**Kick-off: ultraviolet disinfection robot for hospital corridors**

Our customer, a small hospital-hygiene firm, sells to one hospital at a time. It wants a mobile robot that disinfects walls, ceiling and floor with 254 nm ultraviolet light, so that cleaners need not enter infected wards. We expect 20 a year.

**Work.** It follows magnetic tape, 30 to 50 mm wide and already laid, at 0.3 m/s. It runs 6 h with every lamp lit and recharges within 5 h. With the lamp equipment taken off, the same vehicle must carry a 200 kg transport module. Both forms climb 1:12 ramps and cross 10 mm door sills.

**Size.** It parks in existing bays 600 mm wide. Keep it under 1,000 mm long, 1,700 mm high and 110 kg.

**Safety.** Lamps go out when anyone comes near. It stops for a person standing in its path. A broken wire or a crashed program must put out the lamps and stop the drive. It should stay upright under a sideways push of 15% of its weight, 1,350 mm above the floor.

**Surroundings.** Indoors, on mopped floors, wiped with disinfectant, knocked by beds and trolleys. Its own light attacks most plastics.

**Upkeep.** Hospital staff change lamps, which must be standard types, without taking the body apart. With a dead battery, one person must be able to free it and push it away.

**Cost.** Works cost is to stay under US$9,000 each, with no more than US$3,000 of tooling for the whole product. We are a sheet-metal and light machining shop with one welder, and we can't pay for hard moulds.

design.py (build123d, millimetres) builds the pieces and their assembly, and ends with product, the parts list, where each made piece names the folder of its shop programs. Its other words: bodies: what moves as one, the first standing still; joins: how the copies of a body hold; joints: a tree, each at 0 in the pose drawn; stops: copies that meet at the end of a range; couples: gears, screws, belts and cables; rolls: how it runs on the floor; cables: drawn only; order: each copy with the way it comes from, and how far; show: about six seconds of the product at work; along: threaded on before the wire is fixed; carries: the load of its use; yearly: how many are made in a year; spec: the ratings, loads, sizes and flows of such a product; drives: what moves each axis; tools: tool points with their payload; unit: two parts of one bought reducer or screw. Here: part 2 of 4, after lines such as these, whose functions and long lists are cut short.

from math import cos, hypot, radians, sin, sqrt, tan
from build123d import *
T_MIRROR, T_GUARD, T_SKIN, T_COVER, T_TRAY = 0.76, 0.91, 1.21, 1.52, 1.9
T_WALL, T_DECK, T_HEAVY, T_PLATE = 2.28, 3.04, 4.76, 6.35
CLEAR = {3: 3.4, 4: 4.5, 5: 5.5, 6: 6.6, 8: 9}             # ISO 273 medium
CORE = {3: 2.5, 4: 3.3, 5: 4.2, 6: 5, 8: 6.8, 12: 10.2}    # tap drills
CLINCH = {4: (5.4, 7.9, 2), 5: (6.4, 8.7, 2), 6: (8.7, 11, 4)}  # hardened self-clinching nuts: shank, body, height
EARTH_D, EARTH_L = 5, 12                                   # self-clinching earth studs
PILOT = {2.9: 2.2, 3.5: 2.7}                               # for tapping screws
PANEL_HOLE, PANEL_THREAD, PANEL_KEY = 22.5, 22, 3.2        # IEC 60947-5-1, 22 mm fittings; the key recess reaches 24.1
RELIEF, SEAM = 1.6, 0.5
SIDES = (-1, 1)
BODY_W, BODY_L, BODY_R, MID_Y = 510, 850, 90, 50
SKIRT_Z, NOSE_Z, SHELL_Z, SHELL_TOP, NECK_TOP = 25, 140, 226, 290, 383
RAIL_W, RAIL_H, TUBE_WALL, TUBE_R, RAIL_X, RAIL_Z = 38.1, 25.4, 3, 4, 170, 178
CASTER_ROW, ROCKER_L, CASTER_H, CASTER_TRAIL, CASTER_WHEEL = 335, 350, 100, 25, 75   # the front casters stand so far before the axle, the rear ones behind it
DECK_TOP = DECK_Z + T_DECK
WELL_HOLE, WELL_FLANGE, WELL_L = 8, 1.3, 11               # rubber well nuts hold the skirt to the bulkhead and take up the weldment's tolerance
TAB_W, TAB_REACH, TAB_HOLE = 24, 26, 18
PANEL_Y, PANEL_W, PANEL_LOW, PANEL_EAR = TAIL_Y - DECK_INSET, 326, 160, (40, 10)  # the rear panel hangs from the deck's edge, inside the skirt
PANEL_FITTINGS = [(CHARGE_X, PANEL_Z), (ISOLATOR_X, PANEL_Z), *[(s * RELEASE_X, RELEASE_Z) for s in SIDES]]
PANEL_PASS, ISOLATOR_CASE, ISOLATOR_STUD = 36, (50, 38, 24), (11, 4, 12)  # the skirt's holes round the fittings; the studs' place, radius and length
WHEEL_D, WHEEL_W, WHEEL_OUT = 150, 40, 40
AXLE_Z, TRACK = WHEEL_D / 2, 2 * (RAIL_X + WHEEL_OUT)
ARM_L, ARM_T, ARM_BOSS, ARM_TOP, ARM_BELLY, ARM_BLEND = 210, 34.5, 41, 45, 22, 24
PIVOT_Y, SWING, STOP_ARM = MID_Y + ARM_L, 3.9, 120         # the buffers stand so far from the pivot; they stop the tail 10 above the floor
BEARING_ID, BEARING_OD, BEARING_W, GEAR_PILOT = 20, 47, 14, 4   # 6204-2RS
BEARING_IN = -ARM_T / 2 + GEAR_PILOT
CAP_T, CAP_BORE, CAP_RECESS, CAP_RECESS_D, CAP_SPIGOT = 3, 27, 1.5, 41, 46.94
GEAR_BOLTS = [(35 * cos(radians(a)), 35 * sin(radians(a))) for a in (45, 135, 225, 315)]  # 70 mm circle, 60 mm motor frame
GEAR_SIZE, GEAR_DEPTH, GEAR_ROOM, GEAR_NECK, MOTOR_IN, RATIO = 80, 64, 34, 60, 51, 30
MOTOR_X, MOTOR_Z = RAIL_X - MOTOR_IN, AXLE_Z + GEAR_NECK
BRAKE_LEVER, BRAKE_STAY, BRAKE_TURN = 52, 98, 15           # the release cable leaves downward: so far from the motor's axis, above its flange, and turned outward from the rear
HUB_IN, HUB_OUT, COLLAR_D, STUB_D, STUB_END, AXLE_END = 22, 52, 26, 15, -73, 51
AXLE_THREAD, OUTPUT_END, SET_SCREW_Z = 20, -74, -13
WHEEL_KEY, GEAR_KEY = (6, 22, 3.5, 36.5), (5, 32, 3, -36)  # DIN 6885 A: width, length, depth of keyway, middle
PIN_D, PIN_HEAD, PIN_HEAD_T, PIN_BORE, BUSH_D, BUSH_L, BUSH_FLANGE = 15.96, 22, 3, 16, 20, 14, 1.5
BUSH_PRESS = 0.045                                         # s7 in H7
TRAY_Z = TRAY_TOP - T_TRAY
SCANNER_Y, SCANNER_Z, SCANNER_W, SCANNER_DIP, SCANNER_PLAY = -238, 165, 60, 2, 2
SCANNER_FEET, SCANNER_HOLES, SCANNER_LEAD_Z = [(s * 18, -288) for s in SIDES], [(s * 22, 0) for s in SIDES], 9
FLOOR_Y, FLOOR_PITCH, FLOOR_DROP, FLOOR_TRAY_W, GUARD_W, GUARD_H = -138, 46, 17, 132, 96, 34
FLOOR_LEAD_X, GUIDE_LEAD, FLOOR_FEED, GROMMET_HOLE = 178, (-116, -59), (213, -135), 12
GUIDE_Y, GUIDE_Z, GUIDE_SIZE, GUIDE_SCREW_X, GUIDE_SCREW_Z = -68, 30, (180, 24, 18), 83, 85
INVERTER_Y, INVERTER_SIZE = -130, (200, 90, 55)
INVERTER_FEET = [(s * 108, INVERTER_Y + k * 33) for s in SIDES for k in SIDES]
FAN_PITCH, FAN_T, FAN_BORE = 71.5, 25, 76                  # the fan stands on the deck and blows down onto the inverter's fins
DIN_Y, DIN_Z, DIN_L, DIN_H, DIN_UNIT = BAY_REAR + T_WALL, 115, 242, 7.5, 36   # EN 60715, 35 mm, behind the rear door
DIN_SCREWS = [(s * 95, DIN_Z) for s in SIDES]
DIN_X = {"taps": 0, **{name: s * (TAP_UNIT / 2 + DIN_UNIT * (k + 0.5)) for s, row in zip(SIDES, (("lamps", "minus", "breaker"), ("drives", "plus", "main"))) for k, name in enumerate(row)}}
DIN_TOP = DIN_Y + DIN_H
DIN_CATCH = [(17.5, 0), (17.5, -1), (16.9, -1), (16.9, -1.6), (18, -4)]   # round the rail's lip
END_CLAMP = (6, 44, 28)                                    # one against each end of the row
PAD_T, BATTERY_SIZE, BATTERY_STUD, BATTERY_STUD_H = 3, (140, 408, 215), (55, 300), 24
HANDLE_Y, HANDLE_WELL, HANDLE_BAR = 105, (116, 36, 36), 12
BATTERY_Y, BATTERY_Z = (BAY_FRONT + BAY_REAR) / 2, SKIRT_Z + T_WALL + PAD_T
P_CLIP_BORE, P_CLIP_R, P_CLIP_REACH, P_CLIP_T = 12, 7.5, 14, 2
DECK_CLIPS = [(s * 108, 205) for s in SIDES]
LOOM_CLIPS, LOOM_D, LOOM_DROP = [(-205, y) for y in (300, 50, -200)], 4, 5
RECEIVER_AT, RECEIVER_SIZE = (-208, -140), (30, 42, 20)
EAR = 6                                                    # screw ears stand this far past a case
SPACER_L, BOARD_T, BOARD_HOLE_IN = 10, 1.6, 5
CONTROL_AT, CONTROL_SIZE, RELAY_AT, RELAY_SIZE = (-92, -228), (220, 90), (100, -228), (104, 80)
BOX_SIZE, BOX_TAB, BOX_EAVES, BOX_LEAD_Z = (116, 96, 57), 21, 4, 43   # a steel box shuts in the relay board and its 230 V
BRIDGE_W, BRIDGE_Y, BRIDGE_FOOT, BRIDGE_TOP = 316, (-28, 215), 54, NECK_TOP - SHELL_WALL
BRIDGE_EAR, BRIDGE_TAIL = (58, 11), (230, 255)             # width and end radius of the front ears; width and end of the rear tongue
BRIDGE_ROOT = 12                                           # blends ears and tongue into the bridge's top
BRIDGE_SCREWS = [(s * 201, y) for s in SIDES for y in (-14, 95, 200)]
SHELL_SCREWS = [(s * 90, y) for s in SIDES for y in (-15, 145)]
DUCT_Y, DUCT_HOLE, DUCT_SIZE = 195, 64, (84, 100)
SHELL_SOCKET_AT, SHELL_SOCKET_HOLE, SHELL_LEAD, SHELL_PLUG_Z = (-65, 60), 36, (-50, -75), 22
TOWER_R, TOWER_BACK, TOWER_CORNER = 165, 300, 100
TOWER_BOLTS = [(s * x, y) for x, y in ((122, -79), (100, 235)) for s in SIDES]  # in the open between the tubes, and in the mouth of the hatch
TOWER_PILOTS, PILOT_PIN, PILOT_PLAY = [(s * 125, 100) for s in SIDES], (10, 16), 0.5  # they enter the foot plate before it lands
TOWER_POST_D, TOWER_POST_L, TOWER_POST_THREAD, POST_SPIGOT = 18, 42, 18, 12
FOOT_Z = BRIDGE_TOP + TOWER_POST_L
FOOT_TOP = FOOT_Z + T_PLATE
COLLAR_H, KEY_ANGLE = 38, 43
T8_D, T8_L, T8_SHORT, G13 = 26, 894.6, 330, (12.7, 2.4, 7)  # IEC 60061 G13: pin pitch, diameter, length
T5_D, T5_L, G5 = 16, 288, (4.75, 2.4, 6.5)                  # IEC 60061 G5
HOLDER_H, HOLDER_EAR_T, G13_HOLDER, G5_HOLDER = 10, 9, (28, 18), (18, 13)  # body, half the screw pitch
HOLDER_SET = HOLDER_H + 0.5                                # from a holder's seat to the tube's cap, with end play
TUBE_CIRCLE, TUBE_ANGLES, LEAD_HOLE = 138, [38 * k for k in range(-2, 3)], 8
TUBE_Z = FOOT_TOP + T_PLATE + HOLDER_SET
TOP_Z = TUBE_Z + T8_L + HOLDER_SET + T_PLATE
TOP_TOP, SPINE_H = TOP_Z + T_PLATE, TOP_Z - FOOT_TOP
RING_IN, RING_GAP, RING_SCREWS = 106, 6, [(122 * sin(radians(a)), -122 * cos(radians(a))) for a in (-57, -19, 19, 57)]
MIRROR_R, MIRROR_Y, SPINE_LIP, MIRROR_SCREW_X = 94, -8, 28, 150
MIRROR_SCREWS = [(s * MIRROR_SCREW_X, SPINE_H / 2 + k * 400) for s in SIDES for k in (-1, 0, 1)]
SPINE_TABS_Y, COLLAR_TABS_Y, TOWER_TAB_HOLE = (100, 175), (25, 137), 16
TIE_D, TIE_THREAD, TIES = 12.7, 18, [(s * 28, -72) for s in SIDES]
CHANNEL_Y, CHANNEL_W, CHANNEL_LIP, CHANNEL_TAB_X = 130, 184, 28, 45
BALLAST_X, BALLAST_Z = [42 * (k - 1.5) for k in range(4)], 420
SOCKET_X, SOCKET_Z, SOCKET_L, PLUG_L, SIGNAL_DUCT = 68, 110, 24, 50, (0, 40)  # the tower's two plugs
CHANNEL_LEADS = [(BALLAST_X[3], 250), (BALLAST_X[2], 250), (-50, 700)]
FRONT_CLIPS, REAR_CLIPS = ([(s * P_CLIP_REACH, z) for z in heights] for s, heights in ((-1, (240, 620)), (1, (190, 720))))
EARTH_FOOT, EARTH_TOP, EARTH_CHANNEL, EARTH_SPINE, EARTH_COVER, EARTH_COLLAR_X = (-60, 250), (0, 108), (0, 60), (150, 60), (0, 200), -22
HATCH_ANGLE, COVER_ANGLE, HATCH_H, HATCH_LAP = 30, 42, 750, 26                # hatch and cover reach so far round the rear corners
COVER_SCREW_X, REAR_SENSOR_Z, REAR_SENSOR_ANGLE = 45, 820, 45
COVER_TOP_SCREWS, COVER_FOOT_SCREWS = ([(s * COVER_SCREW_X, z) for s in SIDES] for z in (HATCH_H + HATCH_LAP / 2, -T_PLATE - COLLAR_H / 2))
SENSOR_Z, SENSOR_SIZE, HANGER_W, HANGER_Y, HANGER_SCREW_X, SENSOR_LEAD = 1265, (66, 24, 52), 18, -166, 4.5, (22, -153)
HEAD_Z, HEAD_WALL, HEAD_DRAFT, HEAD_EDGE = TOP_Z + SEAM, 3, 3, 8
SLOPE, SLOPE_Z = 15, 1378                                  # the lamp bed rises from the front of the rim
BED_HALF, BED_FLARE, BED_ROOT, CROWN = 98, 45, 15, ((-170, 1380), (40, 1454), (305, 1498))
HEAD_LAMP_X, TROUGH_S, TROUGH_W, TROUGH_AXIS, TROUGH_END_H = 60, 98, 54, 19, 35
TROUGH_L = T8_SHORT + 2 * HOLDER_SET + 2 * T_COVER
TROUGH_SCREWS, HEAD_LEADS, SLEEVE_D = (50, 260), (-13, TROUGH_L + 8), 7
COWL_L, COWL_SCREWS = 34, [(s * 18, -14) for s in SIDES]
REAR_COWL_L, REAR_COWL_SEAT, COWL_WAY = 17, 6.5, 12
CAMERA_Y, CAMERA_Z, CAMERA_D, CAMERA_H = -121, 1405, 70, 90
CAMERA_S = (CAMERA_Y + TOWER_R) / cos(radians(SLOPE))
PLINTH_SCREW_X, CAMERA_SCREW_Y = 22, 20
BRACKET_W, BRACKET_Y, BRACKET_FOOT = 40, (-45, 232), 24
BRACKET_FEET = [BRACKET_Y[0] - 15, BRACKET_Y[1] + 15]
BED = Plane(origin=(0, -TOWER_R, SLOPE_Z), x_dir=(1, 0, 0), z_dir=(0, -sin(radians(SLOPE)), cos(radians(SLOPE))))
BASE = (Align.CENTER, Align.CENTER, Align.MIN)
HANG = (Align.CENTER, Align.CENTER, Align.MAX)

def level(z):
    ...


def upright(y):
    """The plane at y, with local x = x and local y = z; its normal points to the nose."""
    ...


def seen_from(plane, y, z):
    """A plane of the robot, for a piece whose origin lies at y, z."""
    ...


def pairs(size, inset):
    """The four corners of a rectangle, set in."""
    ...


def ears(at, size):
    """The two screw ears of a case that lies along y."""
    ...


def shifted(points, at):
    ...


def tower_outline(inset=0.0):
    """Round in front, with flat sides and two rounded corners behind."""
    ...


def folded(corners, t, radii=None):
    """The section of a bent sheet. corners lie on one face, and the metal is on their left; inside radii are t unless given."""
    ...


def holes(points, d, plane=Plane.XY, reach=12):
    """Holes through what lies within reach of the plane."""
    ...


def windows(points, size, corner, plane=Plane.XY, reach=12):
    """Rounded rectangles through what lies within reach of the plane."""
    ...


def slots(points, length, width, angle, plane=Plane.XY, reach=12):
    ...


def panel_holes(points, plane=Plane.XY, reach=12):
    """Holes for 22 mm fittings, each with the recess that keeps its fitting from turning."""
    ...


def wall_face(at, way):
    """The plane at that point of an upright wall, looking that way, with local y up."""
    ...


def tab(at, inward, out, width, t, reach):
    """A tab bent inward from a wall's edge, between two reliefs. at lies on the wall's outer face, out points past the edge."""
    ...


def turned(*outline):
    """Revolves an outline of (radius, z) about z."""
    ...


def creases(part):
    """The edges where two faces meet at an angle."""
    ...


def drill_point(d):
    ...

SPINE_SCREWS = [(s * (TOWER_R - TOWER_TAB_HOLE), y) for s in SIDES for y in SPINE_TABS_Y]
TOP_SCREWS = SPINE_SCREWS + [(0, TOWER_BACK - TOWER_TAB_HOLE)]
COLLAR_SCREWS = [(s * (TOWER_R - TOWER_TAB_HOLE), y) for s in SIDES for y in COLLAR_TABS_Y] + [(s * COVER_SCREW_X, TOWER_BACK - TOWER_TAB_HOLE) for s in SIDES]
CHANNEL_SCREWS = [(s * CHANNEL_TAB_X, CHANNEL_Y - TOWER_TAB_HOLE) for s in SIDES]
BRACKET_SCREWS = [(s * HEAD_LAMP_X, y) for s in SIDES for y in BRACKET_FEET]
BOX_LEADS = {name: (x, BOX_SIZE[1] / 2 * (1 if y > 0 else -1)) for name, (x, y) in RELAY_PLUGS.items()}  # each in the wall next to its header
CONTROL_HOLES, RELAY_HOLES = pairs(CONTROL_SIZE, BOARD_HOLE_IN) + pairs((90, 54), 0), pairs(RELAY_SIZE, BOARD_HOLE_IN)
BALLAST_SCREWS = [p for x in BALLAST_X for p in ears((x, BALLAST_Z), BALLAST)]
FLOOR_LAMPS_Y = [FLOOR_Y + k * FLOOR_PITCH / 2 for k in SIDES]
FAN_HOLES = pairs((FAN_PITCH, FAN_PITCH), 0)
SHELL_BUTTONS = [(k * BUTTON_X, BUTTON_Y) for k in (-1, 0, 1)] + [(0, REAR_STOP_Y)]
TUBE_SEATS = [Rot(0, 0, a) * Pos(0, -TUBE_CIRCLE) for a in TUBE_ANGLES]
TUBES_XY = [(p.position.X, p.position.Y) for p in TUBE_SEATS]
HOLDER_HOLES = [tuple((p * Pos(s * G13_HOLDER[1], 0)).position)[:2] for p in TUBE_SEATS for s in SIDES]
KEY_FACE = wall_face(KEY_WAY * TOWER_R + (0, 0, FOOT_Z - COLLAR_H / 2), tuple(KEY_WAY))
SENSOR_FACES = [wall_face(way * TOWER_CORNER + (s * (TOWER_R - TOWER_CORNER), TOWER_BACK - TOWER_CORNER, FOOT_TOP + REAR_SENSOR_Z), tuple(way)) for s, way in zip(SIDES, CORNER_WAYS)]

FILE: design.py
def make_bridge():
    """Carries the tower, or a transport module, over battery and motors."""
    half, top = BRIDGE_W / 2 - T_PLATE, BRIDGE_TOP - DECK_TOP - T_PLATE
    foot, middle, length = BRIDGE_W / 2 + BRIDGE_FOOT, sum(BRIDGE_Y) / 2, BRIDGE_Y[1] - BRIDGE_Y[0]
    with BuildPart() as bridge:
        section = folded([(-foot, 0), (-half, 0), (-half, top), (half, top), (half, 0), (foot, 0)], T_PLATE)
        extrude(upright(middle) * section, amount=length / 2, both=True)
        with BuildSketch(level(top)):
            (x, y), (width, r) = TOWER_BOLTS[1], BRIDGE_EAR
            with Locations(*[(s * (x + r - width / 2), BRIDGE_Y[0]) for s in SIDES]):
                RectangleRounded(width, 2 * (BRIDGE_Y[0] - y + r), r)
            with Locations((0, BRIDGE_Y[1])):
                RectangleRounded(BRIDGE_TAIL[0], 2 * (BRIDGE_TAIL[1] - BRIDGE_Y[1]), 20)
        extrude(amount=T_PLATE)
        fillet(bridge.edges().filter_by(Axis.Z).filter_by(lambda e: e.center().Z > top and round(e.center().Y, 2) in BRIDGE_Y), BRIDGE_ROOT)
        windows([(middle, top / 2)], (length - 120, top - 90), 25, Plane.YZ, foot)
        holes([(0, DUCT_Y)], DUCT_HOLE, level(top))
        holes(TOWER_BOLTS + TOWER_PILOTS, POST_SPIGOT + 0.2, level(top))
        panel_holes([SHELL_SOCKET_AT], level(top))
        holes(SHELL_SCREWS, 4, level(top))
        holes(BRIDGE_SCREWS, CLEAR[6])
    return bridge.part


def post_foot():
    """A post's outline from its axis to its top edge; the spigot stands in the bridge and is welded from below."""
    r, spigot = TOWER_POST_D / 2, POST_SPIGOT / 2
    return [(0, -T_PLATE), (spigot - 1, -T_PLATE), (spigot, 1 - T_PLATE), (spigot, 0), (r, 0), (r, TOWER_POST_L - 0.5), (r - 0.5, TOWER_POST_L)]


def make_tower_post():
    core, floor = CORE[8] / 2, TOWER_POST_L - TOWER_POST_THREAD
    with BuildPart() as post:
        turned(*post_foot(), (4, TOWER_POST_L), (4, floor), (core, floor), (core, floor - 4), (0, floor - 4 - drill_point(CORE[8])))
    return post.part


def make_pilot_post():
    r, tip = PILOT_PIN[0] / 2, TOWER_POST_L + PILOT_PIN[1]
    with BuildPart() as post:
        turned(*post_foot(), (r, TOWER_POST_L), (r, tip - 7), (2, tip), (0, tip))
    return post.part


def bare_board(size, screws):
    with BuildPart() as board:
        Box(*size, BOARD_T, align=BASE)
        holes(screws, 3.2)
    return board.part


def make_control_board():
    return bare_board(CONTROL_SIZE, CONTROL_HOLES)


def make_relay_board():
    return bare_board(RELAY_SIZE, RELAY_HOLES)


# ================================================================ tower
def lamp_plate(inset):
    """What the foot plate and the top plate have in common."""
    extrude(tower_outline(inset), amount=T_PLATE)
    holes([(0, DUCT_Y)], DUCT_HOLE)
    holes([SIGNAL_DUCT], GROMMET_HOLE)
    holes(TUBES_XY, LEAD_HOLE)
    holes(RING_SCREWS, CLEAR[4])
    holes(TIES, CLEAR[6])


def make_foot_plate():
    with BuildPart() as plate:
        lamp_plate(0)
        holes(TOWER_BOLTS, CLEAR[8])
        holes(TOWER_PILOTS[:1], PILOT_PIN[0] + PILOT_PLAY)
        slots(TOWER_PILOTS[1:], PILOT_PIN[0] + 3, PILOT_PIN[0] + PILOT_PLAY, 0)
        holes(SPINE_SCREWS + CHANNEL_SCREWS, CLEAR[4])
        holes(COLLAR_SCREWS, 4)
        holes([EARTH_FOOT], 5)
    return plate.part


def make_top_plate():
    with BuildPart() as plate:
        lamp_plate(HEAD_WALL + 2)
        holes(TOP_SCREWS + CHANNEL_SCREWS, CLEAR[4])
        holes(BRACKET_SCREWS, 4)
        holes([EARTH_TOP], 5)
        slots([(SENSOR_LEAD[0], SENSOR_LEAD[1] - 7)], 22, LEAD_HOLE, 90)
    return plate.part


def holder_ring():
    with BuildSketch() as face:
        Circle(TOWER_R)
        Circle(RING_IN, mode=Mode.SUBTRACT)
        with Locations((0, -RING_GAP)):
            Rectangle(3 * TOWER_R, 2 * TOWER_R, align=(Align.CENTER, Align.MIN), mode=Mode.SUBTRACT)
        fillet(face.vertices().group_by(Axis.Y)[-1], 2)
    extrude(face.sketch, amount=T_PLATE)
    holes(TUBES_XY, LEAD_HOLE)
    holes(HOLDER_HOLES, 3)
    holes(RING_SCREWS, 4)


def make_lower_ring():
    with BuildPart() as plate:
        holder_ring()
        holes(TOWER_BOLTS[:2], 16)                                            # room for the tower bolts' heads
    return plate.part


def make_upper_ring():
    with BuildPart() as plate:
        holder_ring()
        with Locations((0, HANGER_Y)):
            Box(HANGER_W + 2, 4, T_PLATE, align=(Align.CENTER, Align.MIN, Align.MIN))
        holes([SENSOR_LEAD], LEAD_HOLE)
        holes([(s * HANGER_SCREW_X, T_PLATE / 2) for s in SIDES], 3, upright(HANGER_Y), 8)
    return plate.part


def make_collar():
    with BuildPart() as collar:
        with BuildSketch():
            add(tower_outline())
            add(tower_outline(T_COVER), mode=Mode.SUBTRACT)
            with Locations((0, TOWER_BACK)):
                Rectangle(0.2, 10, mode=Mode.SUBTRACT)                        # welded seam
        extrude(amount=-COLLAR_H)
        for s in SIDES:
            for y in COLLAR_TABS_Y:
                tab((s * TOWER_R, y, 0), (-s, 0, 0), (0, 0, 1), TAB_W, T_COVER, TAB_REACH)
            tab((s * COVER_SCREW_X, TOWER_BACK, 0), (0, -1, 0), (0, 0, 1), TAB_W, T_COVER, TAB_REACH)
        holes(COLLAR_SCREWS, CLEAR[4], reach=3)
        holes([(EARTH_COLLAR_X, -COLLAR_H / 2)], EARTH_D, upright(TOWER_BACK))
        holes(shifted(COVER_FOOT_SCREWS, (0, T_PLATE)), CLINCH[4][0], upright(TOWER_BACK))
        panel_holes([(0, 0)], seen_from(KEY_FACE, 0, FOOT_Z))
    return collar.part


def rear_sector(angle):
    """The tower's flat back and so many degrees of each rear corner, cut off square to the sheet."""
    x, y, far = TOWER_R - TOWER_CORNER, TOWER_BACK - TOWER_CORNER, 2 * TOWER_CORNER
    right = [(x, y), (x + far * sin(radians(angle)), y + far * cos(radians(angle)))]
    with BuildSketch() as sector:
        Polygon(*right, *[(-x, y) for x, y in reversed(right)], align=None)
    return sector.sketch


def make_spine():
    lip, back = TOWER_R - SPINE_LIP, upright(TOWER_BACK)
    with BuildPart() as spine:
        corners = [(lip, 0), (TOWER_R, 0), (TOWER_R, TOWER_BACK), (-TOWER_R, TOWER_BACK), (-TOWER_R, 0), (-lip, 0)]
        extrude(folded(corners, T_COVER, [T_COVER, TOWER_CORNER - T_COVER, TOWER_CORNER - T_COVER, T_COVER]), amount=SPINE_H, dir=(0, 0, 1))
        for z, out in ((0, -1), (SPINE_H, 1)):
            for s in SIDES:
                for y in SPINE_TABS_Y:
                    tab((s * TOWER_R, y, z), (-s, 0, 0), (0, 0, out), TAB_W, T_COVER, TAB_REACH)
        tab((0, TOWER_BACK, SPINE_H), (0, -1, 0), (0, 0, 1), TAB_W, T_COVER, TAB_REACH)
        holes(SPINE_SCREWS, CLINCH[4][0], reach=3)
        holes(TOP_SCREWS, CLINCH[4][0], level(SPINE_H), 3)
        holes(MIRROR_SCREWS, CLINCH[4][0], Plane.XZ, 3)
        extrude(rear_sector(HATCH_ANGLE), amount=HATCH_H, dir=(0, 0, 1), mode=Mode.SUBTRACT)
        holes([EARTH_SPINE], EARTH_D, Plane.YZ.offset(-TOWER_R))
        holes(COVER_TOP_SCREWS, CLINCH[4][0], back)
        for face in SENSOR_FACES:
            panel_holes([(0, 0)], seen_from(face, 0, FOOT_TOP))
    return spine.part


def make_service_cover():
    """Opens the way to ballasts, tower plugs and the two rear tower bolts. Its slots let the ballasts' heat out."""
    back, low = upright(TOWER_BACK), COVER_FOOT_SCREWS[0][1] - HATCH_LAP / 2
    with BuildPart() as cover:
        with BuildSketch(level(low)):
            add(tower_outline(-T_COVER))
            add(tower_outline(), mode=Mode.SUBTRACT)
            add(rear_sector(COVER_ANGLE), mode=Mode.INTERSECT)
        extrude(amount=HATCH_H + HATCH_LAP - low)
        holes(COVER_TOP_SCREWS + COVER_FOOT_SCREWS, CLEAR[5], back)
        holes([EARTH_COVER], EARTH_D, back)
        slots([(0, z + 10 * k) for z in (50, HATCH_H - 50) for k in range(-2, 3)], 90, 4, 0, back)
    return cover.part


def make_reflector():
    r, t, edge = MIRROR_R, T_MIRROR, TOWER_R - 3
    with BuildPart() as reflector:
        with BuildSketch(level(1)):
            with Locations((0, MIRROR_Y)):
                Circle(r)
                Circle(r - t, mode=Mode.SUBTRACT)
                Rectangle(3 * r, 2 * r, align=(Align.CENTER, Align.MIN), mode=Mode.SUBTRACT)
            wing = folded([(r, MIRROR_Y), (r, -t), (edge, -t)], t, [1.5])
            add(wing)
            add(wing.mirror(Plane.YZ))
        extrude(amount=SPINE_H - 2, dir=(0, 0, 1))
        holes(MIRROR_SCREWS, CLEAR[4], Plane.XZ, 3)
    return reflector.part


def make_ballast_channel():
    half = CHANNEL_W / 2
    with BuildPart() as channel:
        extrude(folded([(half, -CHANNEL_LIP), (half, 0), (-half, 0), (-half, -CHANNEL_LIP)], T_TRAY), amount=SPINE_H, dir=(0, 0, 1))
        for z, out in ((0, -1), (SPINE_H, 1)):
            for s in SIDES:
                tab((s * CHANNEL_TAB_X, 0, z), (0, -1, 0), (0, 0, out), TAB_W, T_TRAY, TAB_REACH)
            holes(shifted(CHANNEL_SCREWS, (0, -CHANNEL_Y)), CLINCH[4][0], level(z), 3)
        holes(BALLAST_SCREWS + FRONT_CLIPS + REAR_CLIPS, CLINCH[4][0], Plane.XZ, 3)
        panel_holes([(s * SOCKET_X, SOCKET_Z) for s in SIDES], Plane.XZ, 3)
        holes(CHANNEL_LEADS, GROMMET_HOLE, Plane.XZ, 3)
        holes([EARTH_CHANNEL], EARTH_D, Plane.XZ, 3)
    return channel.part


def make_tie_rod():
    with BuildPart() as rod:
        Cylinder(TIE_D / 2, SPINE_H, align=BASE)
        for z in (0, SPINE_H):
            holes([(0, 0)], 6, level(z), TIE_THREAD)
            holes([(0, 0)], CORE[6], level(z), TIE_THREAD + 4)
    return rod.part


def make_sensor_hanger():
    """Its origin lies behind the sensor's middle. It comes off by two screws to free the middle tube."""
    drop = TOP_Z - T_PLATE / 2 - SENSOR_Z
    with BuildPart() as hanger:
        with BuildSketch():
            with Locations((0, -22)):
                RectangleRounded(HANGER_W, drop + 28, 3, align=(Align.CENTER, Align.MIN))
        extrude(amount=T_PLATE)
        holes([(s * HANGER_SCREW_X, drop) for s in SIDES] + [(0, k * 14) for k in SIDES], CLEAR[3])
    return hanger.part


# ================================================================ head
def head_body(inset=0.0, below=0.0):
    """The head as a solid: an arched wedge, with a flat bed for the lamps between two cheeks."""
    bed = seen_from(BED, 0, HEAD_Z).offset(-inset)
    half, flare = BED_HALF + inset * tan(radians(BED_FLARE / 2)), 50 / tan(radians(BED_FLARE))
    with BuildPart() as solid:
        extrude(level(-below) * tower_outline(inset - below * tan(radians(HEAD_DRAFT))), amount=170, taper=HEAD_DRAFT)
        with BuildSketch(Plane.YZ):
            with BuildLine():
                crown = ThreePointArc(*[(y, z - HEAD_Z - inset) for y, z in CROWN])
                Polyline(crown @ 0, (CROWN[0][0], -60), (CROWN[2][0], -60), crown @ 1)
            make_face()
        extrude(amount=BODY_W, both=True, mode=Mode.INTERSECT)
        with BuildSketch(Plane(origin=bed.origin, x_dir=(1, 0, 0), z_dir=-bed.y_dir)) as hollow:
            Polygon((-half, 0), (half, 0), (half + flare, 50), (-half - flare, 50), align=None)
            fillet(hollow.vertices().group_by(Axis.Y)[0], BED_ROOT + inset)
        extrude(amount=BODY_L, both=True, mode=Mode.SUBTRACT)
        fillet([edge for edge in creases(solid.part) if edge.center().Z > 1], HEAD_EDGE - inset)
    return solid.part


def on_troughs(points):
    """Points given from the front of a trough, on the lamp bed, for both lamps."""
    return [(s * HEAD_LAMP_X + x, TROUGH_S + along) for s in SIDES for x, along in points]


TROUGH_HOLES = on_troughs([(0, along) for along in TROUGH_SCREWS])
COWL_HOLES, HEAD_LEAD_HOLES = on_troughs(COWL_SCREWS), on_troughs([(0, along) for along in HEAD_LEADS])
PLINTH_HOLES = [(s * PLINTH_SCREW_X, CAMERA_S + 4) for s in SIDES]


def make_head_shell():
    bed = seen_from(BED, 0, HEAD_Z)
    with BuildPart() as head:
        add(head_body())
        add(head_body(HEAD_WALL, 1), mode=Mode.SUBTRACT)
        holes(TROUGH_HOLES, SLEEVE_D + 1, bed)
        holes(COWL_HOLES + PLINTH_HOLES, CLEAR[4], bed)
        holes(HEAD_LEAD_HOLES, LEAD_HOLE, bed)
        holes([(0, CAMERA_S)], 14, bed)
    return head.part


def make_head_bracket():
    """Stands on the top plate and takes a trough's screws. Steel sleeves carry their force, and the earth, through the shell."""
    under = seen_from(BED, 0, TOP_TOP).offset(-HEAD_WALL - T_TRAY)
    height = lambda y: under.origin.Z + (y - under.origin.Y) * tan(radians(SLOPE))
    front, rear = BRACKET_Y
    with BuildPart() as bracket:
        corners = [(front - BRACKET_FOOT, 0), (front, 0), (front, height(front)), (rear, height(rear)), (rear, 0), (rear + BRACKET_FOOT, 0)]
        extrude(Plane.YZ * folded(corners, T_TRAY), amount=BRACKET_W / 2, both=True)
        holes([(0, y) for y in BRACKET_FEET], CLEAR[4], reach=3)
        holes([(0, TROUGH_S + along) for along in TROUGH_SCREWS], CLINCH[4][0], under, 3)
    return bracket.part


def end_outline(half, height):
    """The gable of a trough's end and of its cowl."""
    return [(-half, 0), (half, 0), (half, height * 0.66), (half * 0.3, height), (-half * 0.3, height), (-half, height * 0.66)]


def make_trough():
    """The mirror under a head lamp. It lies along y from its front end; its ends carry the holders."""
    half, t, wing = TROUGH_W / 2, T_COVER, 10
    with BuildPart() as trough:
        extrude(Plane.YZ * folded([(0, TROUGH_END_H), (0, 0), (TROUGH_L, 0), (TROUGH_L, TROUGH_END_H)], t), amount=half, both=True)
        with BuildSketch(Plane.XZ):
            Polygon(*end_outline(half + 0.01, TROUGH_END_H), align=None)
        extrude(amount=-TROUGH_L, mode=Mode.INTERSECT)
        wings = folded([(-half - 3 - wing * 0.6, wing), (-half - 3, 0), (half + 3, 0), (half + 3 + wing * 0.6, wing)], t)
        extrude(upright(TROUGH_L / 2) * wings, amount=TROUGH_L / 2 - 8, both=True)
        holes([(0, along) for along in TROUGH_SCREWS], CLEAR[4], reach=3)
        holes([(0, TROUGH_AXIS)], LEAD_HOLE, Plane.XZ, TROUGH_L)
        holes([(s * G13_HOLDER[1], TROUGH_AXIS) for s in SIDES], CLEAR[3], Plane.XZ, TROUGH_L)
    return trough.part


def lead_way(eaves):
    """The room for a lead inside a cowl, with a roof that prints without support."""
    half = COWL_WAY / 2
    return [(-half, 0), (half, 0), (half, eaves), (0, eaves + half), (-half, eaves)]


def make_rear_cowl():
    """Shuts in the lead behind a head lamp. The holder's two screws pass through it."""
    screws = [(s * G13_HOLDER[1], TROUGH_AXIS) for s in SIDES]
    with BuildPart() as cowl:
        with BuildSketch(Plane.XZ):
            Polygon(*end_outline(TROUGH_W / 2, TROUGH_END_H), align=None)
        extrude(amount=-REAR_COWL_L)
        with BuildSketch(Plane.XZ):
            Polygon(*lead_way(TROUGH_AXIS + 2), align=None)
        extrude(amount=3 - REAR_COWL_L, mode=Mode.SUBTRACT)
        holes(screws, CLEAR[3], Plane.XZ, REAR_COWL_L)
        holes(screws, 6.5, upright(REAR_COWL_L), REAR_COWL_L - REAR_COWL_SEAT)
    return cowl.part


def make_lamp_cowl():
    """The black wedge before a head lamp; it shuts in the holder's leads."""
    half = TROUGH_W / 2
    with BuildPart() as cowl:
        for y, height in ((-SEAM, TROUGH_END_H), (-3, TROUGH_END_H), (-COWL_L, 8)):
            with BuildSketch(upright(y)):
                Polygon(*end_outline(half, height), align=None)
        loft(ruled=True)
        for y, eaves in ((0, TROUGH_AXIS + 2), (-19, 11)):
            with BuildSketch(upright(y)):
                Polygon(*lead_way(eaves), align=None)
        loft(ruled=True, mode=Mode.SUBTRACT)
        holes([(s * G13_HOLDER[1], TROUGH_AXIS) for s in SIDES], 7, Plane.XZ, 4.5)
        holes(COWL_SCREWS, PILOT[3.5], reach=11)
    return cowl.part


def make_camera_plinth():
    """Levels the camera on the sloping bed."""
    bed = seen_from(BED, CAMERA_Y, CAMERA_Z)
    with BuildPart() as plinth:
        Cylinder(CAMERA_D / 2, 40, align=HANG)
        split(bisect_by=bed, keep=Keep.TOP)
        holes([(0, 0)], 14, reach=40)
        holes([(0, k * CAMERA_SCREW_Y) for k in SIDES], CLEAR[3], reach=40)
        holes([(0, k * CAMERA_SCREW_Y) for k in SIDES], 7, level(-24), 20)
        holes(PLINTH_HOLES, PILOT[3.5], bed, 11.5)
    return plinth.part


# ================================================================ standard parts
HEADS = {"ISO4762": {3: (5.5, 3, 2.5), 5: (8.5, 5, 4), 6: (10, 6, 5), 8: (13, 8, 6)},
         "ISO7380": {4: (7.6, 2.2, 2.5), 5: (9.5, 2.75, 3), 6: (10.5, 3.3, 4), 8: (14, 4.4, 5)},
         "ISO7045": {3: (5.6, 2.4, 0)}, "TAPPING": {2.9: (5.5, 2.41, 0), 3.5: (6.6, 2.9, 0), 4.8: (9.1, 3.98, 0)}}


def ring(bore, outside, z0, z1):
    with BuildPart() as part:
        turned((bore / 2, z0), (outside / 2, z0), (outside / 2, z1), (bore / 2, z1))
    return part.part


def make_screw(standard, d, length):
    across, high, key = HEADS[standard][d]
    r, tip = across / 2, (0.1 * d, 0.8 * d) if standard == "TAPPING" else (0.39 * d, 0.11 * d)
    with BuildPart() as screw:
        with BuildSketch(Plane.XZ):
            with BuildLine():
                land = {"ISO4762": 0.9, "ISO7380": 0.15}.get(standard, 0.45) * high
                crown = {"ISO4762": 0.9, "ISO7380": 0.44}.get(standard, 0.6) * r
                Polyline((crown, high), (0, high), (0, -length), (tip[0], -length), (d / 2, tip[1] - length), (d / 2, 0), (r, 0), (r, land))
                RadiusArc((crown, high), (r, land), hypot(r - crown, high - land) * 1.2)
            make_face()
        revolve(axis=Axis.Z)
        with BuildSketch(level(high)):
            if key:
                RegularPolygon(key / 2, 6, major_radius=False)
            else:
                Rectangle(0.9 * r, 0.25 * r)
                Rectangle(0.25 * r, 0.9 * r)
        extrude(amount=-0.55 * high, mode=Mode.SUBTRACT)
    return screw.part


def make_set_screw():
    with BuildPart() as screw:
        Cylinder(2, 5, align=HANG)
        with BuildSketch():
            RegularPolygon(1, 6, major_radius=False)
        extrude(amount=-2.5, mode=Mode.SUBTRACT)
    return screw.part


def make_clinch_nut(d):
    shank, body, high = CLINCH[d]
    with BuildPart() as nut:
        turned((d / 2, -0.9), (shank / 2, -0.9), (shank / 2, 0), (body / 2, 0), (body / 2, high), (d / 2, high))
    return nut.part


def make_well_nut():
    """As drawn up, with its bulge behind the sheet."""
    r = WELL_HOLE / 2
    with BuildPart() as nut:
        turned((2, WELL_FLANGE), (5.5, WELL_FLANGE), (5.5, 0), (r, 0), (r, -T_SKIN), (r + 0.8, -T_SKIN), (r + 0.8, -4), (r, -6), (r, WELL_FLANGE - WELL_L), (2, WELL_FLANGE - WELL_L))
    return nut.part


def make_earth_stud():
    with BuildPart() as stud:
        turned((0, 0), (EARTH_D / 2, 0), (EARTH_D / 2, EARTH_L - 0.6), (EARTH_D / 2 - 0.6, EARTH_L), (0, EARTH_L))
    return stud.part


def make_lock_nut():
    with BuildPart() as nut:
        with BuildSketch():
            RegularPolygon(4, 6, major_radius=False)
        extrude(amount=4.7)
        turned((0, 4.7), (3.75, 4.7), (3.2, 6.2), (0, 6.2))
        holes([(0, 0)], EARTH_D)
    return nut.part


def make_hex_spacer(d, flats, length, stud=0):
    with BuildPart() as spacer:
        with BuildSketch():
            RegularPolygon(flats / 2, 6, major_radius=False)
        extrude(amount=length)
        holes([(0, 0)], d, level(length), 2.4 * d)
        if stud:
            Cylinder(d / 2, stud, align=HANG)
        else:
            holes([(0, 0)], d, reach=2.4 * d)
    return spacer.part


def make_p_clip():
    with BuildPart() as clip:
        with BuildSketch(Plane.XZ):
            Polygon((-6, 0), (P_CLIP_REACH, 0), (P_CLIP_REACH, P_CLIP_T), (-6, P_CLIP_T), align=None)
            with Locations((P_CLIP_REACH, P_CLIP_R)):
                Circle(P_CLIP_R)
                Circle(P_CLIP_BORE / 2, mode=Mode.SUBTRACT)
        extrude(amount=6, both=True)
        holes([(0, 0)], CLEAR[4])
    return clip.part


def make_clip(groove, outside, t, gap):
    with BuildPart() as clip:
        Cylinder(outside / 2, t, align=BASE)
        holes([(0, 0)], groove)
        Box(gap, outside, 3 * t, align=(Align.CENTER, Align.MAX, Align.CENTER), mode=Mode.SUBTRACT)
    return clip.part


def make_key(width, length, depth, middle):
    with BuildPart() as key:
        with BuildSketch(Plane.XZ):
            with Locations((0, middle)):
                SlotOverall(length, width, rotation=90)
        extrude(amount=-width)
    return key.part


def make_bush():
    with BuildPart() as bush:
        turned((PIN_BORE / 2, BUSH_FLANGE), (12, BUSH_FLANGE), (12, 0), ((BUSH_D + BUSH_PRESS) / 2, 0), ((BUSH_D + BUSH_PRESS) / 2, -BUSH_L), (PIN_BORE / 2, -BUSH_L))
    return bush.part


def make_grommet(hole, panel):
    r, lip, bore = hole / 2, hole / 2 + 1, hole / 2 - 2
    with BuildPart() as grommet:
        turned((bore, -2), (r, -2), (lip, -0.5), (lip, 0), (r, 0), (r, panel), (lip + 1, panel), (lip + 1, panel + 2), (bore, panel + 2))
    return grommet.part

def make_lead_bush(bore, length):
    r, seat = bore / 2, LEAD_HOLE / 2 + 0.25
    with BuildPart() as bush:
        turned((r, -1.5), (5.5, -1.5), (5.5, 0), (seat, 0), (seat, length), (r, length))
    return bush.part


def make_loom_clip():
    with BuildPart() as clip:
        Box(14, 20, 1.5, align=BASE)
        with Locations((0, 0, 1.5)):
            Box(LOOM_D + 3, 6, LOOM_DROP + 2, align=BASE)
        holes([(0, LOOM_DROP)], LOOM_D, Plane.XZ)
    return clip.part


def make_rubber_buffer(height):
    with BuildPart() as buffer:
        turned((0, -height), (10, -height), (10, 0), (3, 0), (3, 12), (0, 12))
    return buffer.part


# ================================================================ bought units: running gear
def make_caster_stem():
    with BuildPart() as stem:
        turned((0, -21), (6, -21), (6, -10), (16, -10), (16, -7), (6, -7), (6, 20), (0, 20))
        with BuildSketch():
            RegularPolygon(12, 6, major_radius=False)
        extrude(amount=-7)
    return stem.part


def make_caster_fork():
    axle = (CASTER_TRAIL, CASTER_WHEEL / 2 - CASTER_H)
    with BuildPart() as fork:
        with BuildSketch(Plane.YZ) as hood:
            Polygon((-15, -22), (-15, -54), (CASTER_TRAIL + 4, axle[1] - 12), (CASTER_TRAIL + 14, axle[1]), (CASTER_TRAIL + 4, -22), align=None)
            fillet(hood.vertices(), 5)
        extrude(amount=16, both=True)
        with Locations((0, 0, -10)):
            Cylinder(15.5, 16, align=HANG)
        holes([axle], CASTER_WHEEL + 3, Plane.YZ, 12.5)
        holes([(0, 0)], 12.1, level(-10), 11.5)
        with Locations(Pos(0, *axle) * Rot(0, 90, 0)):
            Cylinder(4, 35)
    return fork.part


def make_caster_wheel():
    with BuildPart() as wheel:
        Cylinder(CASTER_WHEEL / 2, 24)
        fillet(wheel.edges().filter_by(GeomType.CIRCLE), 5)
        holes([(0, 0)], 8.1, reach=13)
    return wheel.part


def keyway(width, to, z0, z1):
    with Locations((0, 0, z0)):
        Box(width, to, z1 - z0, align=(Align.CENTER, Align.MIN, Align.MIN), mode=Mode.SUBTRACT)


def make_wheel_hub():
    near, far, rim = WHEEL_OUT - WHEEL_W / 2, WHEEL_OUT + WHEEL_W / 2, WHEEL_D / 2 - 10
    with BuildPart() as hub:
        turned((10, HUB_IN), (20, HUB_IN), (20, 35), (rim - 7, 35), (rim - 7, near), (rim, near), (rim, far), (rim - 7, far), (rim - 7, 45), (20, 45), (20, HUB_OUT), (10, HUB_OUT))
        keyway(WHEEL_KEY[0], 12.8, HUB_IN, HUB_OUT)
    return hub.part


def make_tyre():
    with BuildPart() as tyre:
        add(ring(WHEEL_D - 20, WHEEL_D, WHEEL_OUT - WHEEL_W / 2, WHEEL_OUT + WHEEL_W / 2))
        fillet(tyre.edges().filter_by(GeomType.CIRCLE).group_by(SortBy.RADIUS)[-1], 4)
    return tyre.part


def make_gearbox_case():
    face, neck = -ARM_T / 2, upright(GEAR_NECK)
    with BuildPart() as case:
        with BuildSketch(level(face)):
            RectangleRounded(GEAR_SIZE, GEAR_SIZE, 10)
        extrude(amount=-GEAR_DEPTH)
        with Locations((0, 0, -MOTOR_IN)):
            Box(60, GEAR_NECK, 60, align=(Align.CENTER, Align.MIN, Align.CENTER))
        add(ring(CAP_RECESS_D, BEARING_OD - 0.04, face, BEARING_IN))
        holes([(0, 0)], 70, level(-MOTOR_IN), GEAR_ROOM / 2)
        holes([(0, 0)], 25.1, level(-MOTOR_IN), 40)
        holes([(0, -MOTOR_IN)], 20.1, neck, 30)
        holes([(0, -MOTOR_IN)], 50, neck, 3.5)
        holes(GEAR_BOLTS, 6, level(face), 15)
        holes([(-MOTOR_IN, GEAR_NECK + SET_SCREW_Z)], 6, Plane.ZY, 31)        # key holes for the set screw
        holes(shifted(GEAR_BOLTS, (0, -MOTOR_IN)), 5, neck, 12)
    return case.part


def make_gearbox_output():
    end, crown, face, play = OUTPUT_END, -MOTOR_IN - 7, -ARM_T / 2, GEAR_ROOM / 2 - 0.1
    with BuildPart() as output:
        turned((STUB_D / 2, end), (12.5, end), (12.5, -MOTOR_IN - play), (15, -MOTOR_IN - play), (15, crown - 6), (33, crown - 6), (33, crown), (15, crown),
               (15, play - MOTOR_IN), (12.5, play - MOTOR_IN), (12.5, face), (STUB_D / 2, face))
        keyway(GEAR_KEY[0], 9.8, end, face)
    return output.part


def flatted_shaft(z0, z1, mode=Mode.ADD):
    with BuildSketch(level(z0)) as section:
        Circle(5.5)
        with Locations((0, 4.5)):
            Rectangle(12, 4, align=(Align.CENTER, Align.MIN), mode=Mode.SUBTRACT)
    extrude(section.sketch, amount=z1 - z0, mode=mode)


def make_gearbox_pinion():
    with BuildPart() as pinion:
        turned((0, -44), (5, -44), (6, -25), (10, -25), (10, -4), (0, -4))
        flatted_shaft(-23, 0, Mode.SUBTRACT)
        holes([(0, SET_SCREW_Z)], 4, upright(8), 4)
    return pinion.part


def make_motor_stator():
    with BuildPart() as stator:
        with BuildSketch():
            RectangleRounded(60, 60, 4)
        extrude(amount=8)
        turned((0, -3), (24.98, -3), (24.98, 0), (29, 0), (29, 100), (0, 100))
        with Locations((0, 28, 82)):
            Box(30, 24, 24)
        holes([(0, 0)], 32, level(50), 40)
        holes([(0, 0)], 12.1, level(50), 60)
        holes(GEAR_BOLTS, CLEAR[5], reach=8)
    return stator.part


def make_motor_rotor():
    with BuildPart() as rotor:
        turned((0, -3), (6, -3), (6, 10.2), (15.5, 10.2), (15.5, 89.8), (6, 89.8), (6, 150), (0, 150))
        flatted_shaft(-22, -3)
    return rotor.part


def make_motor_brake():
    """A Bowden cable draws its lever down toward the stay; that frees the brake and opens its switch."""
    stay, lever = BRAKE_STAY + 10, BRAKE_STAY + 32
    with BuildPart() as brake:
        turned((6.1, 100), (28, 100), (28, 138), (6.1, 138))
        with Locations((0, 26, stay), (0, 26, lever)):
            Box(10, BRAKE_LEVER - 20, 3, align=(Align.CENTER, Align.MIN, Align.CENTER))
        with Locations((0, BRAKE_LEVER, BRAKE_STAY)):
            Cylinder(4, stay - BRAKE_STAY, align=BASE)
            Cylinder(0.8, lever - BRAKE_STAY, align=BASE)
    return brake.part


def make_motor_encoder():
    with BuildPart() as encoder:
        turned((6.1, 138), (22, 138), (22, 158), (0, 158), (0, 152), (6.1, 152))
    return encoder.part


# ================================================================ bought units: lamps
def make_tube_glass(d, length):
    cap, neck = d * 0.6, d / 2 - 1.5
    with BuildPart() as glass:
        turned((0, cap - 6), (neck, cap - 6), (neck, cap), (d / 2, cap), (d / 2, length - cap), (neck, length - cap), (neck, length - cap + 6), (0, length - cap + 6))
    return glass.part


def make_tube_cap(d, base):
    pitch, pin, pin_length = base
    with BuildPart() as cap:
        Cylinder(d / 2 - 0.4, d * 0.6, align=BASE)
        holes([(0, 0)], d - 2.9, level(d * 0.6), 6)
        with GridLocations(pitch, 0, 2, 1):
            Cylinder(pin / 2, pin_length, align=HANG)
    return cap.part


def make_lamp_holder(holder, base, hole, rear=False):
    """End-fixing, straight-in: the pins enter by two slots toward -y and snap past the contacts' noses.
    One that is screwed from the rear has a collar, which takes its leads through the sheet."""
    (body, ear), (pitch, pin, pin_length) = holder, base
    with BuildPart() as part:
        Cylinder(body / 2, HOLDER_H, align=BASE)
        with BuildSketch():
            SlotCenterToCenter(2 * ear, 9)
        extrude(amount=HOLDER_EAR_T)
        with BuildSketch(level(HOLDER_H)):
            with GridLocations(pitch, 0, 2, 1):
                Circle(pin / 2 + 0.02)
                throat, mouth = pin / 2 - 0.3, pin / 2 + 0.4
                Polygon((throat, 0), (-throat, 0), (-throat, -1.4), (-mouth, -4), (-mouth, -body), (mouth, -body), (mouth, -4), (throat, -1.4), align=None)
        extrude(amount=-pin_length - 0.5, mode=Mode.SUBTRACT)
        holes([(s * ear, 0) for s in SIDES], hole)
        if rear:
            add(ring(5, LEAD_HOLE - 0.6, -2, 0))
    return part.part


# ================================================================ bought units: electrics
def make_case(size, hole=CLEAR[4], fins=0):
    """A boxed unit that lies along y, with a screw ear at each end."""
    with BuildPart() as case:
        Box(*size, align=BASE)
        fillet(case.edges().filter_by(Axis.Y).group_by(Axis.Z)[-1], 2)
        Box(min(size[0], 24), size[1] + 4 * EAR, 1.5, align=BASE)
        holes(ears((0, 0), size), hole)
        if fins:
            with Locations((0, 0, size[2])), GridLocations(size[0] / (fins + 1), 0, fins, 1):
                Box(3, size[1], 10, mode=Mode.SUBTRACT)
    return case.part


def make_battery():
    with BuildPart() as battery:
        Box(*BATTERY_SIZE, align=BASE)
        fillet(battery.edges().filter_by(Axis.Z), 6)
        with Locations(*[(s * BATTERY_STUD[0], BATTERY_STUD[1] - BATTERY_Y, BATTERY_SIZE[2]) for s in SIDES]):
            Cylinder(9, BATTERY_STUD_H, align=BASE)
        with Locations(*[(0, k * HANDLE_Y, BATTERY_SIZE[2]) for k in SIDES]):  # two lifting handles, folded into their wells
            Box(*HANDLE_WELL, align=HANG, mode=Mode.SUBTRACT)
            with Locations(Pos(0, 0, -HANDLE_BAR / 2 - 1) * Rot(0, 90, 0)):
                Cylinder(HANDLE_BAR / 2, HANDLE_WELL[0] + 2)
    return battery.part


def make_inverter():
    length, width, height = INVERTER_SIZE
    with BuildPart() as inverter:
        Box(length, width, height, align=BASE)
        with Locations((0, 0, height)), GridLocations(0, 9, 1, 9):
            Box(length, 4, 8, mode=Mode.SUBTRACT)
        Box(length + 30, width - 10, 1.5, align=BASE)
        holes(shifted(INVERTER_FEET, (0, -INVERTER_Y)), CLEAR[4])
    return inverter.part


def make_din_rail():
    with BuildPart() as rail:
        extrude(Plane.YZ * folded([(-17.5, DIN_H - 1), (-13.5, DIN_H - 1), (-13.5, 0), (13.5, 0), (13.5, DIN_H - 1), (17.5, DIN_H - 1)], 1, [0.3] * 4), amount=DIN_L / 2, both=True)
        holes(shifted(DIN_SCREWS, (0, -DIN_Z)), CLEAR[5])
    return rail.part


def make_din_unit(nose, lever=False, width=DIN_UNIT):
    """To DIN 43880; its catches reach under the rail's lips."""
    with BuildPart() as unit:
        with BuildSketch(Plane.YZ):
            right = [*DIN_CATCH, (42, -4), (42, 44), (22, 44), (22, 44 + nose)]
            Polygon(*right, *[(-y, z) for y, z in reversed(right)], align=None)
        extrude(amount=(width - SEAM) / 2, both=True)
        holes(pairs((width / 2, 66), 0), width / 4.5, level(44), 1)             # terminal screws
        if lever:
            with Locations((0, 6, 44 + nose)):
                Box(28, 6, 8, align=BASE)
    return unit.part


def make_end_clamp():
    """Grips the rail's lips, so that the row can't creep along it toward a rear caster."""
    width, length, height = END_CLAMP
    with BuildPart() as clamp:
        with BuildSketch(Plane.YZ):
            right = [*DIN_CATCH, (length / 2, DIN_CATCH[-1][1]), (length / 2, height)]
            Polygon(*right, *[(-y, z) for y, z in reversed(right)], align=None)
        extrude(amount=width / 2, both=True)
    return clamp.part


def make_scanner():
    with BuildPart() as scanner:
        with BuildSketch():
            RectangleRounded(SCANNER_W, SCANNER_W, 4)
        extrude(amount=46)
        turned((0, 46), (25, 46), (28, 76), (26, 79), (0, 79))
        holes(SCANNER_HOLES, 3, reach=6)
    return scanner.part


def make_guide_sensor():
    with BuildPart() as sensor:
        Box(*GUIDE_SIZE, align=BASE)
        holes([(s * GUIDE_SCREW_X, 0) for s in SIDES], 4, level(GUIDE_SIZE[2]), 9)
    return sensor.part


def make_fan():
    with BuildPart() as fan:
        with BuildSketch():
            RectangleRounded(80, 80, 4)
        extrude(amount=-FAN_T)
        holes([(0, 0)], FAN_BORE, level(-FAN_T), FAN_T - 2.5)
        with BuildSketch():
            Circle(38)
            Circle(16, mode=Mode.SUBTRACT)
            for angle in (0, 90):
                Rectangle(80, 3, rotation=angle, mode=Mode.SUBTRACT)
        extrude(amount=-FAN_T, mode=Mode.SUBTRACT)
        Cylinder(12, 18, align=HANG)
        holes(FAN_HOLES, 4, reach=FAN_T)
    return fan.part


def make_fan_impeller():
    with BuildPart() as impeller:
        with Locations((0, 0, -13)), PolarLocations(25, 7):
            Box(23, 20, 1.2, rotation=(40, 0, 0))
        turned((0, -23), (16.5, -23), (16.5, -3), (0, -3))
        holes([(0, 0)], 24.1, reach=18.1)
    return impeller.part


def make_fan_guard():
    with BuildPart() as guard:
        with BuildSketch():
            for r in range(38, 0, -8):
                Circle(r + 0.8)
                Circle(r - 0.8, mode=Mode.SUBTRACT)
            for angle in (45, -45):
                Rectangle(FAN_PITCH * sqrt(2), 1.6, rotation=angle)
            with Locations(*FAN_HOLES):
                Circle(4.2)
                Circle(2.6, mode=Mode.SUBTRACT)
        extrude(amount=-1.6)
    return guard.part


def key_lug(z):
    """Lies in the recess of a panel's hole."""
    with Locations((0, PANEL_HOLE / 2, z)):
        Cylinder(PANEL_KEY / 2 - 0.1, T_SKIN - 0.1, align=HANG)


def make_panel_part(front, depth):
    """A fitting for a 22 mm hole: front is its outline before the panel, from the rim to the axis."""
    with BuildPart() as part:
        turned((0, -depth), (9.5, -depth), (9.5, -16), (PANEL_THREAD / 2, -16), (PANEL_THREAD / 2, 0), *front)
        key_lug(0)
    return part.part


def make_button():
    return make_panel_part([(14.5, 0), (14.5, 8), (12, 11), (11, 11), (11, 13), (0, 14)], 36)


def make_selector():
    with BuildPart() as selector:
        add(make_panel_part([(14.5, 0), (14.5, 8), (12, 12), (0, 12)], 36))
        with Locations((0, 0, 12)):
            Box(7, 24, 18, align=BASE)
    return selector.part


def make_stop_button():
    return make_panel_part([(14.5, 0), (14.5, 9), (10, 11), (10, 17), (19, 19), (19, 26), (15, 30), (0, 32)], 40)


def make_key_switch():
    with BuildPart() as switch:
        add(make_panel_part([(13, 0), (13, 2), (11, 4), (0, 4)], 30))
        windows([(0, 0)], (2, 10), 0.5, level(4), 3)
    return switch.part


def make_start_bezel():
    return make_panel_part([(30, 0), (30, 5), (28, 8), (25, 8), (25, 3), (0, 3)], 40)


def make_start_cap():
    with BuildPart() as cap:
        turned((0, 3), (24.8, 3), (24.8, 14), (0, 14))
        fillet(cap.edges().group_by(Axis.Z)[-1], 4)
    return cap.part


def make_charge_socket():
    """With its cap shut."""
    return make_panel_part([(16, 0), (16, 3), (13, 3), (13, 11), (15, 11), (15, 15), (0, 15)], 34)


def make_release_knob():
    return make_panel_part([(14, 0), (14, 4), (4, 4), (4, 18), (15, 20), (15, 26), (0, 28)], 30)


def make_rear_sensor():
    return make_panel_part([(14, 0), (14, 3), (11, 3), (9.5, 7.5), (5.5, 11), (0, 12)], 30)


def make_tower_socket():
    return make_panel_part([(14, 0), (14, 3), (10, 3), (10, 14), (0, 14)], SOCKET_L)


def make_tower_plug():
    """Its ring screws onto the socket, and its back grips the cables."""
    with BuildPart() as plug:
        turned((10, 3), (13, 3), (13, 20), (11, 22), (11, PLUG_L), (0, PLUG_L), (0, 14), (10, 14))
    return plug.part


def make_shell_plug():
    """Angled, so that it stays under the tower's foot plate."""
    with BuildPart() as plug:
        turned((10, 3), (13, 3), (13, 14), (10, 16), (10, SHELL_PLUG_Z + 10), (0, SHELL_PLUG_Z + 10), (0, 14), (10, 14))
        with BuildSketch(Plane.XZ):
            with Locations((0, SHELL_PLUG_Z)):
                Circle(7)
        extrude(amount=32)
    return plug.part


def make_isolator():
    """Its case and two studs lie behind the panel; the nut goes on from the front."""
    with BuildPart() as isolator:
        with Locations((0, 0, -T_DECK)):
            Box(*ISOLATOR_CASE, align=HANG)
        with Locations(*[(s * ISOLATOR_STUD[0], 0, -T_DECK - ISOLATOR_CASE[2]) for s in SIDES]):
            Cylinder(*ISOLATOR_STUD[1:], align=HANG)
        turned((0, -T_DECK), (PANEL_THREAD / 2, -T_DECK), (PANEL_THREAD / 2, 12), (0, 12))
        key_lug(T_SKIN - T_DECK - 0.1)
        with Locations((0, 0, 12)):
            Box(19, 6, 16, align=BASE)
    return isolator.part


def make_panel_nut():
    with BuildPart() as nut:
        with BuildSketch():
            RegularPolygon(13, 6, major_radius=False)
            Circle(PANEL_THREAD / 2, mode=Mode.SUBTRACT)
        extrude(amount=4)
    return nut.part


def make_presence_sensor():
    width, depth, height = SENSOR_SIZE
    with BuildPart() as sensor:
        Box(width, height, depth, align=BASE)
        fillet(sensor.edges().filter_by(Axis.Z), 6)
        with Locations((0, 0, depth - 5)):
            Sphere(12)
        holes([(0, k * 14) for k in SIDES], 3, reach=6)
    return sensor.part


def camera_body():
    r = CAMERA_D / 2
    with BuildPart() as body:
        with BuildSketch(Plane.XZ):
            with BuildLine():
                Polyline((0, CAMERA_H), (0, 0), (r, 0), (r, CAMERA_H - r))
                RadiusArc((0, CAMERA_H), (r, CAMERA_H - r), r)
            make_face()
        revolve(axis=Axis.Z)
    return body.part


def camera_face():
    with BuildSketch(upright(-8)) as face:
        with Locations((0, CAMERA_H - 30)):
            RectangleRounded(34, 54, 13)
    return face.sketch


def make_camera():
    with BuildPart() as camera:
        add(camera_body())
        extrude(camera_face(), amount=CAMERA_D, mode=Mode.SUBTRACT)
        holes([(0, k * CAMERA_SCREW_Y) for k in SIDES], 3, reach=8)
    return camera.part


def make_camera_lens():
    with BuildPart() as lens:
        add(camera_body())
        extrude(camera_face(), amount=CAMERA_D, mode=Mode.INTERSECT)
    return lens.part


def make_receiver():
    with BuildPart() as receiver:
        Box(*RECEIVER_SIZE, align=BASE)
        Box(14, RECEIVER_SIZE[1] + 4 * EAR, 2, align=BASE)
        holes(ears((0, 0), RECEIVER_SIZE), CLEAR[3])
    return receiver.part


# ================================================================ where things go
UP, DOWN, FORE, AFT = (0, 0, 1), (0, 0, -1), (0, -1, 0), (0, 1, 0)
FLIP = Rot(180, 0, 0)


def facing(x, y, z, way):
    """A place whose local z points that way."""
    return Plane(origin=(x, y, z), z_dir=way).location


def above(points, z):
    return [Pos(x, y, z) for x, y in points]


def under(points, z):
    return [Pos(x, y, z) * FLIP for x, y in points]


def walled(points, y, way):
    return [facing(x, y, z, way) for x, z in points]


def before_channel(points):
    return [upright(CHANNEL_Y - T_TRAY).location * Pos(x, FOOT_TOP + z) for x, z in points]


def behind_channel(points):
    return [place * Pos(0, 0, -T_TRAY) * Rot(0, 180, 0) for place in before_channel(points)]


def outward(s, x, y):
    """On the axle's level, with local z out to side s and local y up."""
    return Plane(origin=(x, y, AXLE_Z), x_dir=(0, s, 0), z_dir=(s, 0, 0)).location


HUBS = [outward(s, s * RAIL_X, MID_Y) for s in SIDES]
PIVOTS = [outward(s, s * RAIL_X, PIVOT_Y) for s in SIDES]
MOTORS = [Pos(s * MOTOR_X, MID_Y, MOTOR_Z) for s in SIDES]
BRAKES = [motor * Rot(0, 0, -s * BRAKE_TURN) for s, motor in zip(SIDES, MOTORS)]
STOP_POSTS = [(s * RAIL_X, PIVOT_Y + k * STOP_ARM) for s in SIDES for k in SIDES]
BEARINGS = [hub * Pos(0, 0, BEARING_IN + k * BEARING_W) for hub in HUBS for k in (0, 1)]
TROUGHS = [BED.location * Pos(s * HEAD_LAMP_X, TROUGH_S) for s in SIDES]
TOWER_TUBES = [Pos(0, 0, TUBE_Z) * seat for seat in TUBE_SEATS]
HEAD_TUBES = [trough * Pos(0, T_COVER + HOLDER_SET, TROUGH_AXIS) * Rot(-90, 0, 0) for trough in TROUGHS]
FLOOR_TUBES = [Plane(origin=(-T5_L / 2, y, TRAY_Z - FLOOR_DROP), x_dir=(0, 1, 0), z_dir=(1, 0, 0)).location for y in FLOOR_LAMPS_Y]


def tube_ends(tubes, length):
    return [end for tube in tubes for end in (tube, tube * Pos(0, 0, length) * Rot(0, 180, 0))]


def holder_screws(holders, holder):
    return [place * Pos(s * holder[1], 0, HOLDER_EAR_T) for place in holders for s in SIDES]


def screws_from_behind(holders, holder):
    return [place * Pos(s * holder[1], 0, -T_COVER) * FLIP for place in holders for s in SIDES]


TOWER_CAPS, HEAD_CAPS, FLOOR_CAPS = tube_ends(TOWER_TUBES, T8_L), tube_ends(HEAD_TUBES, T8_SHORT), tube_ends(FLOOR_TUBES, T5_L)
TOWER_HOLDERS, HEAD_HOLDERS, FLOOR_HOLDERS = ([cap * Pos(0, 0, -HOLDER_SET) for cap in caps] for caps in (TOWER_CAPS, HEAD_CAPS, FLOOR_CAPS))
BALLASTS = [Plane(origin=(x, CHANNEL_Y, FOOT_TOP + BALLAST_Z), x_dir=(-1, 0, 0), z_dir=AFT).location for x in BALLAST_X]
HANGER = upright(HANGER_Y).location * Pos(0, SENSOR_Z)
SENSOR = HANGER * Pos(0, 0, T_PLATE)
CAMERA = Pos(0, CAMERA_Y, CAMERA_Z)
DIN_UNITS = {name: wall_face((x, DIN_TOP, DIN_Z), AFT).location for name, x in DIN_X.items()}
DECK_BUTTONS = above(SHELL_BUTTONS, SHELL_TOP)
KEY_SWITCH, REAR_SENSORS, SHELL_SOCKET = KEY_FACE.location, [face.location for face in SENSOR_FACES], Pos(*SHELL_SOCKET_AT, BRIDGE_TOP)
SOCKET, ISOLATOR, *RELEASES = (wall_face((x, PANEL_Y, z), AFT).location for x, z in PANEL_FITTINGS)
BOX_GROMMETS = {name: Pos(*RELAY_AT, DECK_TOP) * facing(x, y, BOX_LEAD_Z, (0, y, 0)) * Pos(0, 0, -T_SKIN) for name, (x, y) in BOX_LEADS.items()}
SIGNAL_SOCKET, MAINS_SOCKET = behind_channel([(s * SOCKET_X, SOCKET_Z) for s in SIDES])
P_CLIPS = [*[Pos(x, y, DECK_TOP) * Rot(0, 0, 180 * (x < 0)) for x, y in DECK_CLIPS], *before_channel(FRONT_CLIPS), *behind_channel(REAR_CLIPS)]
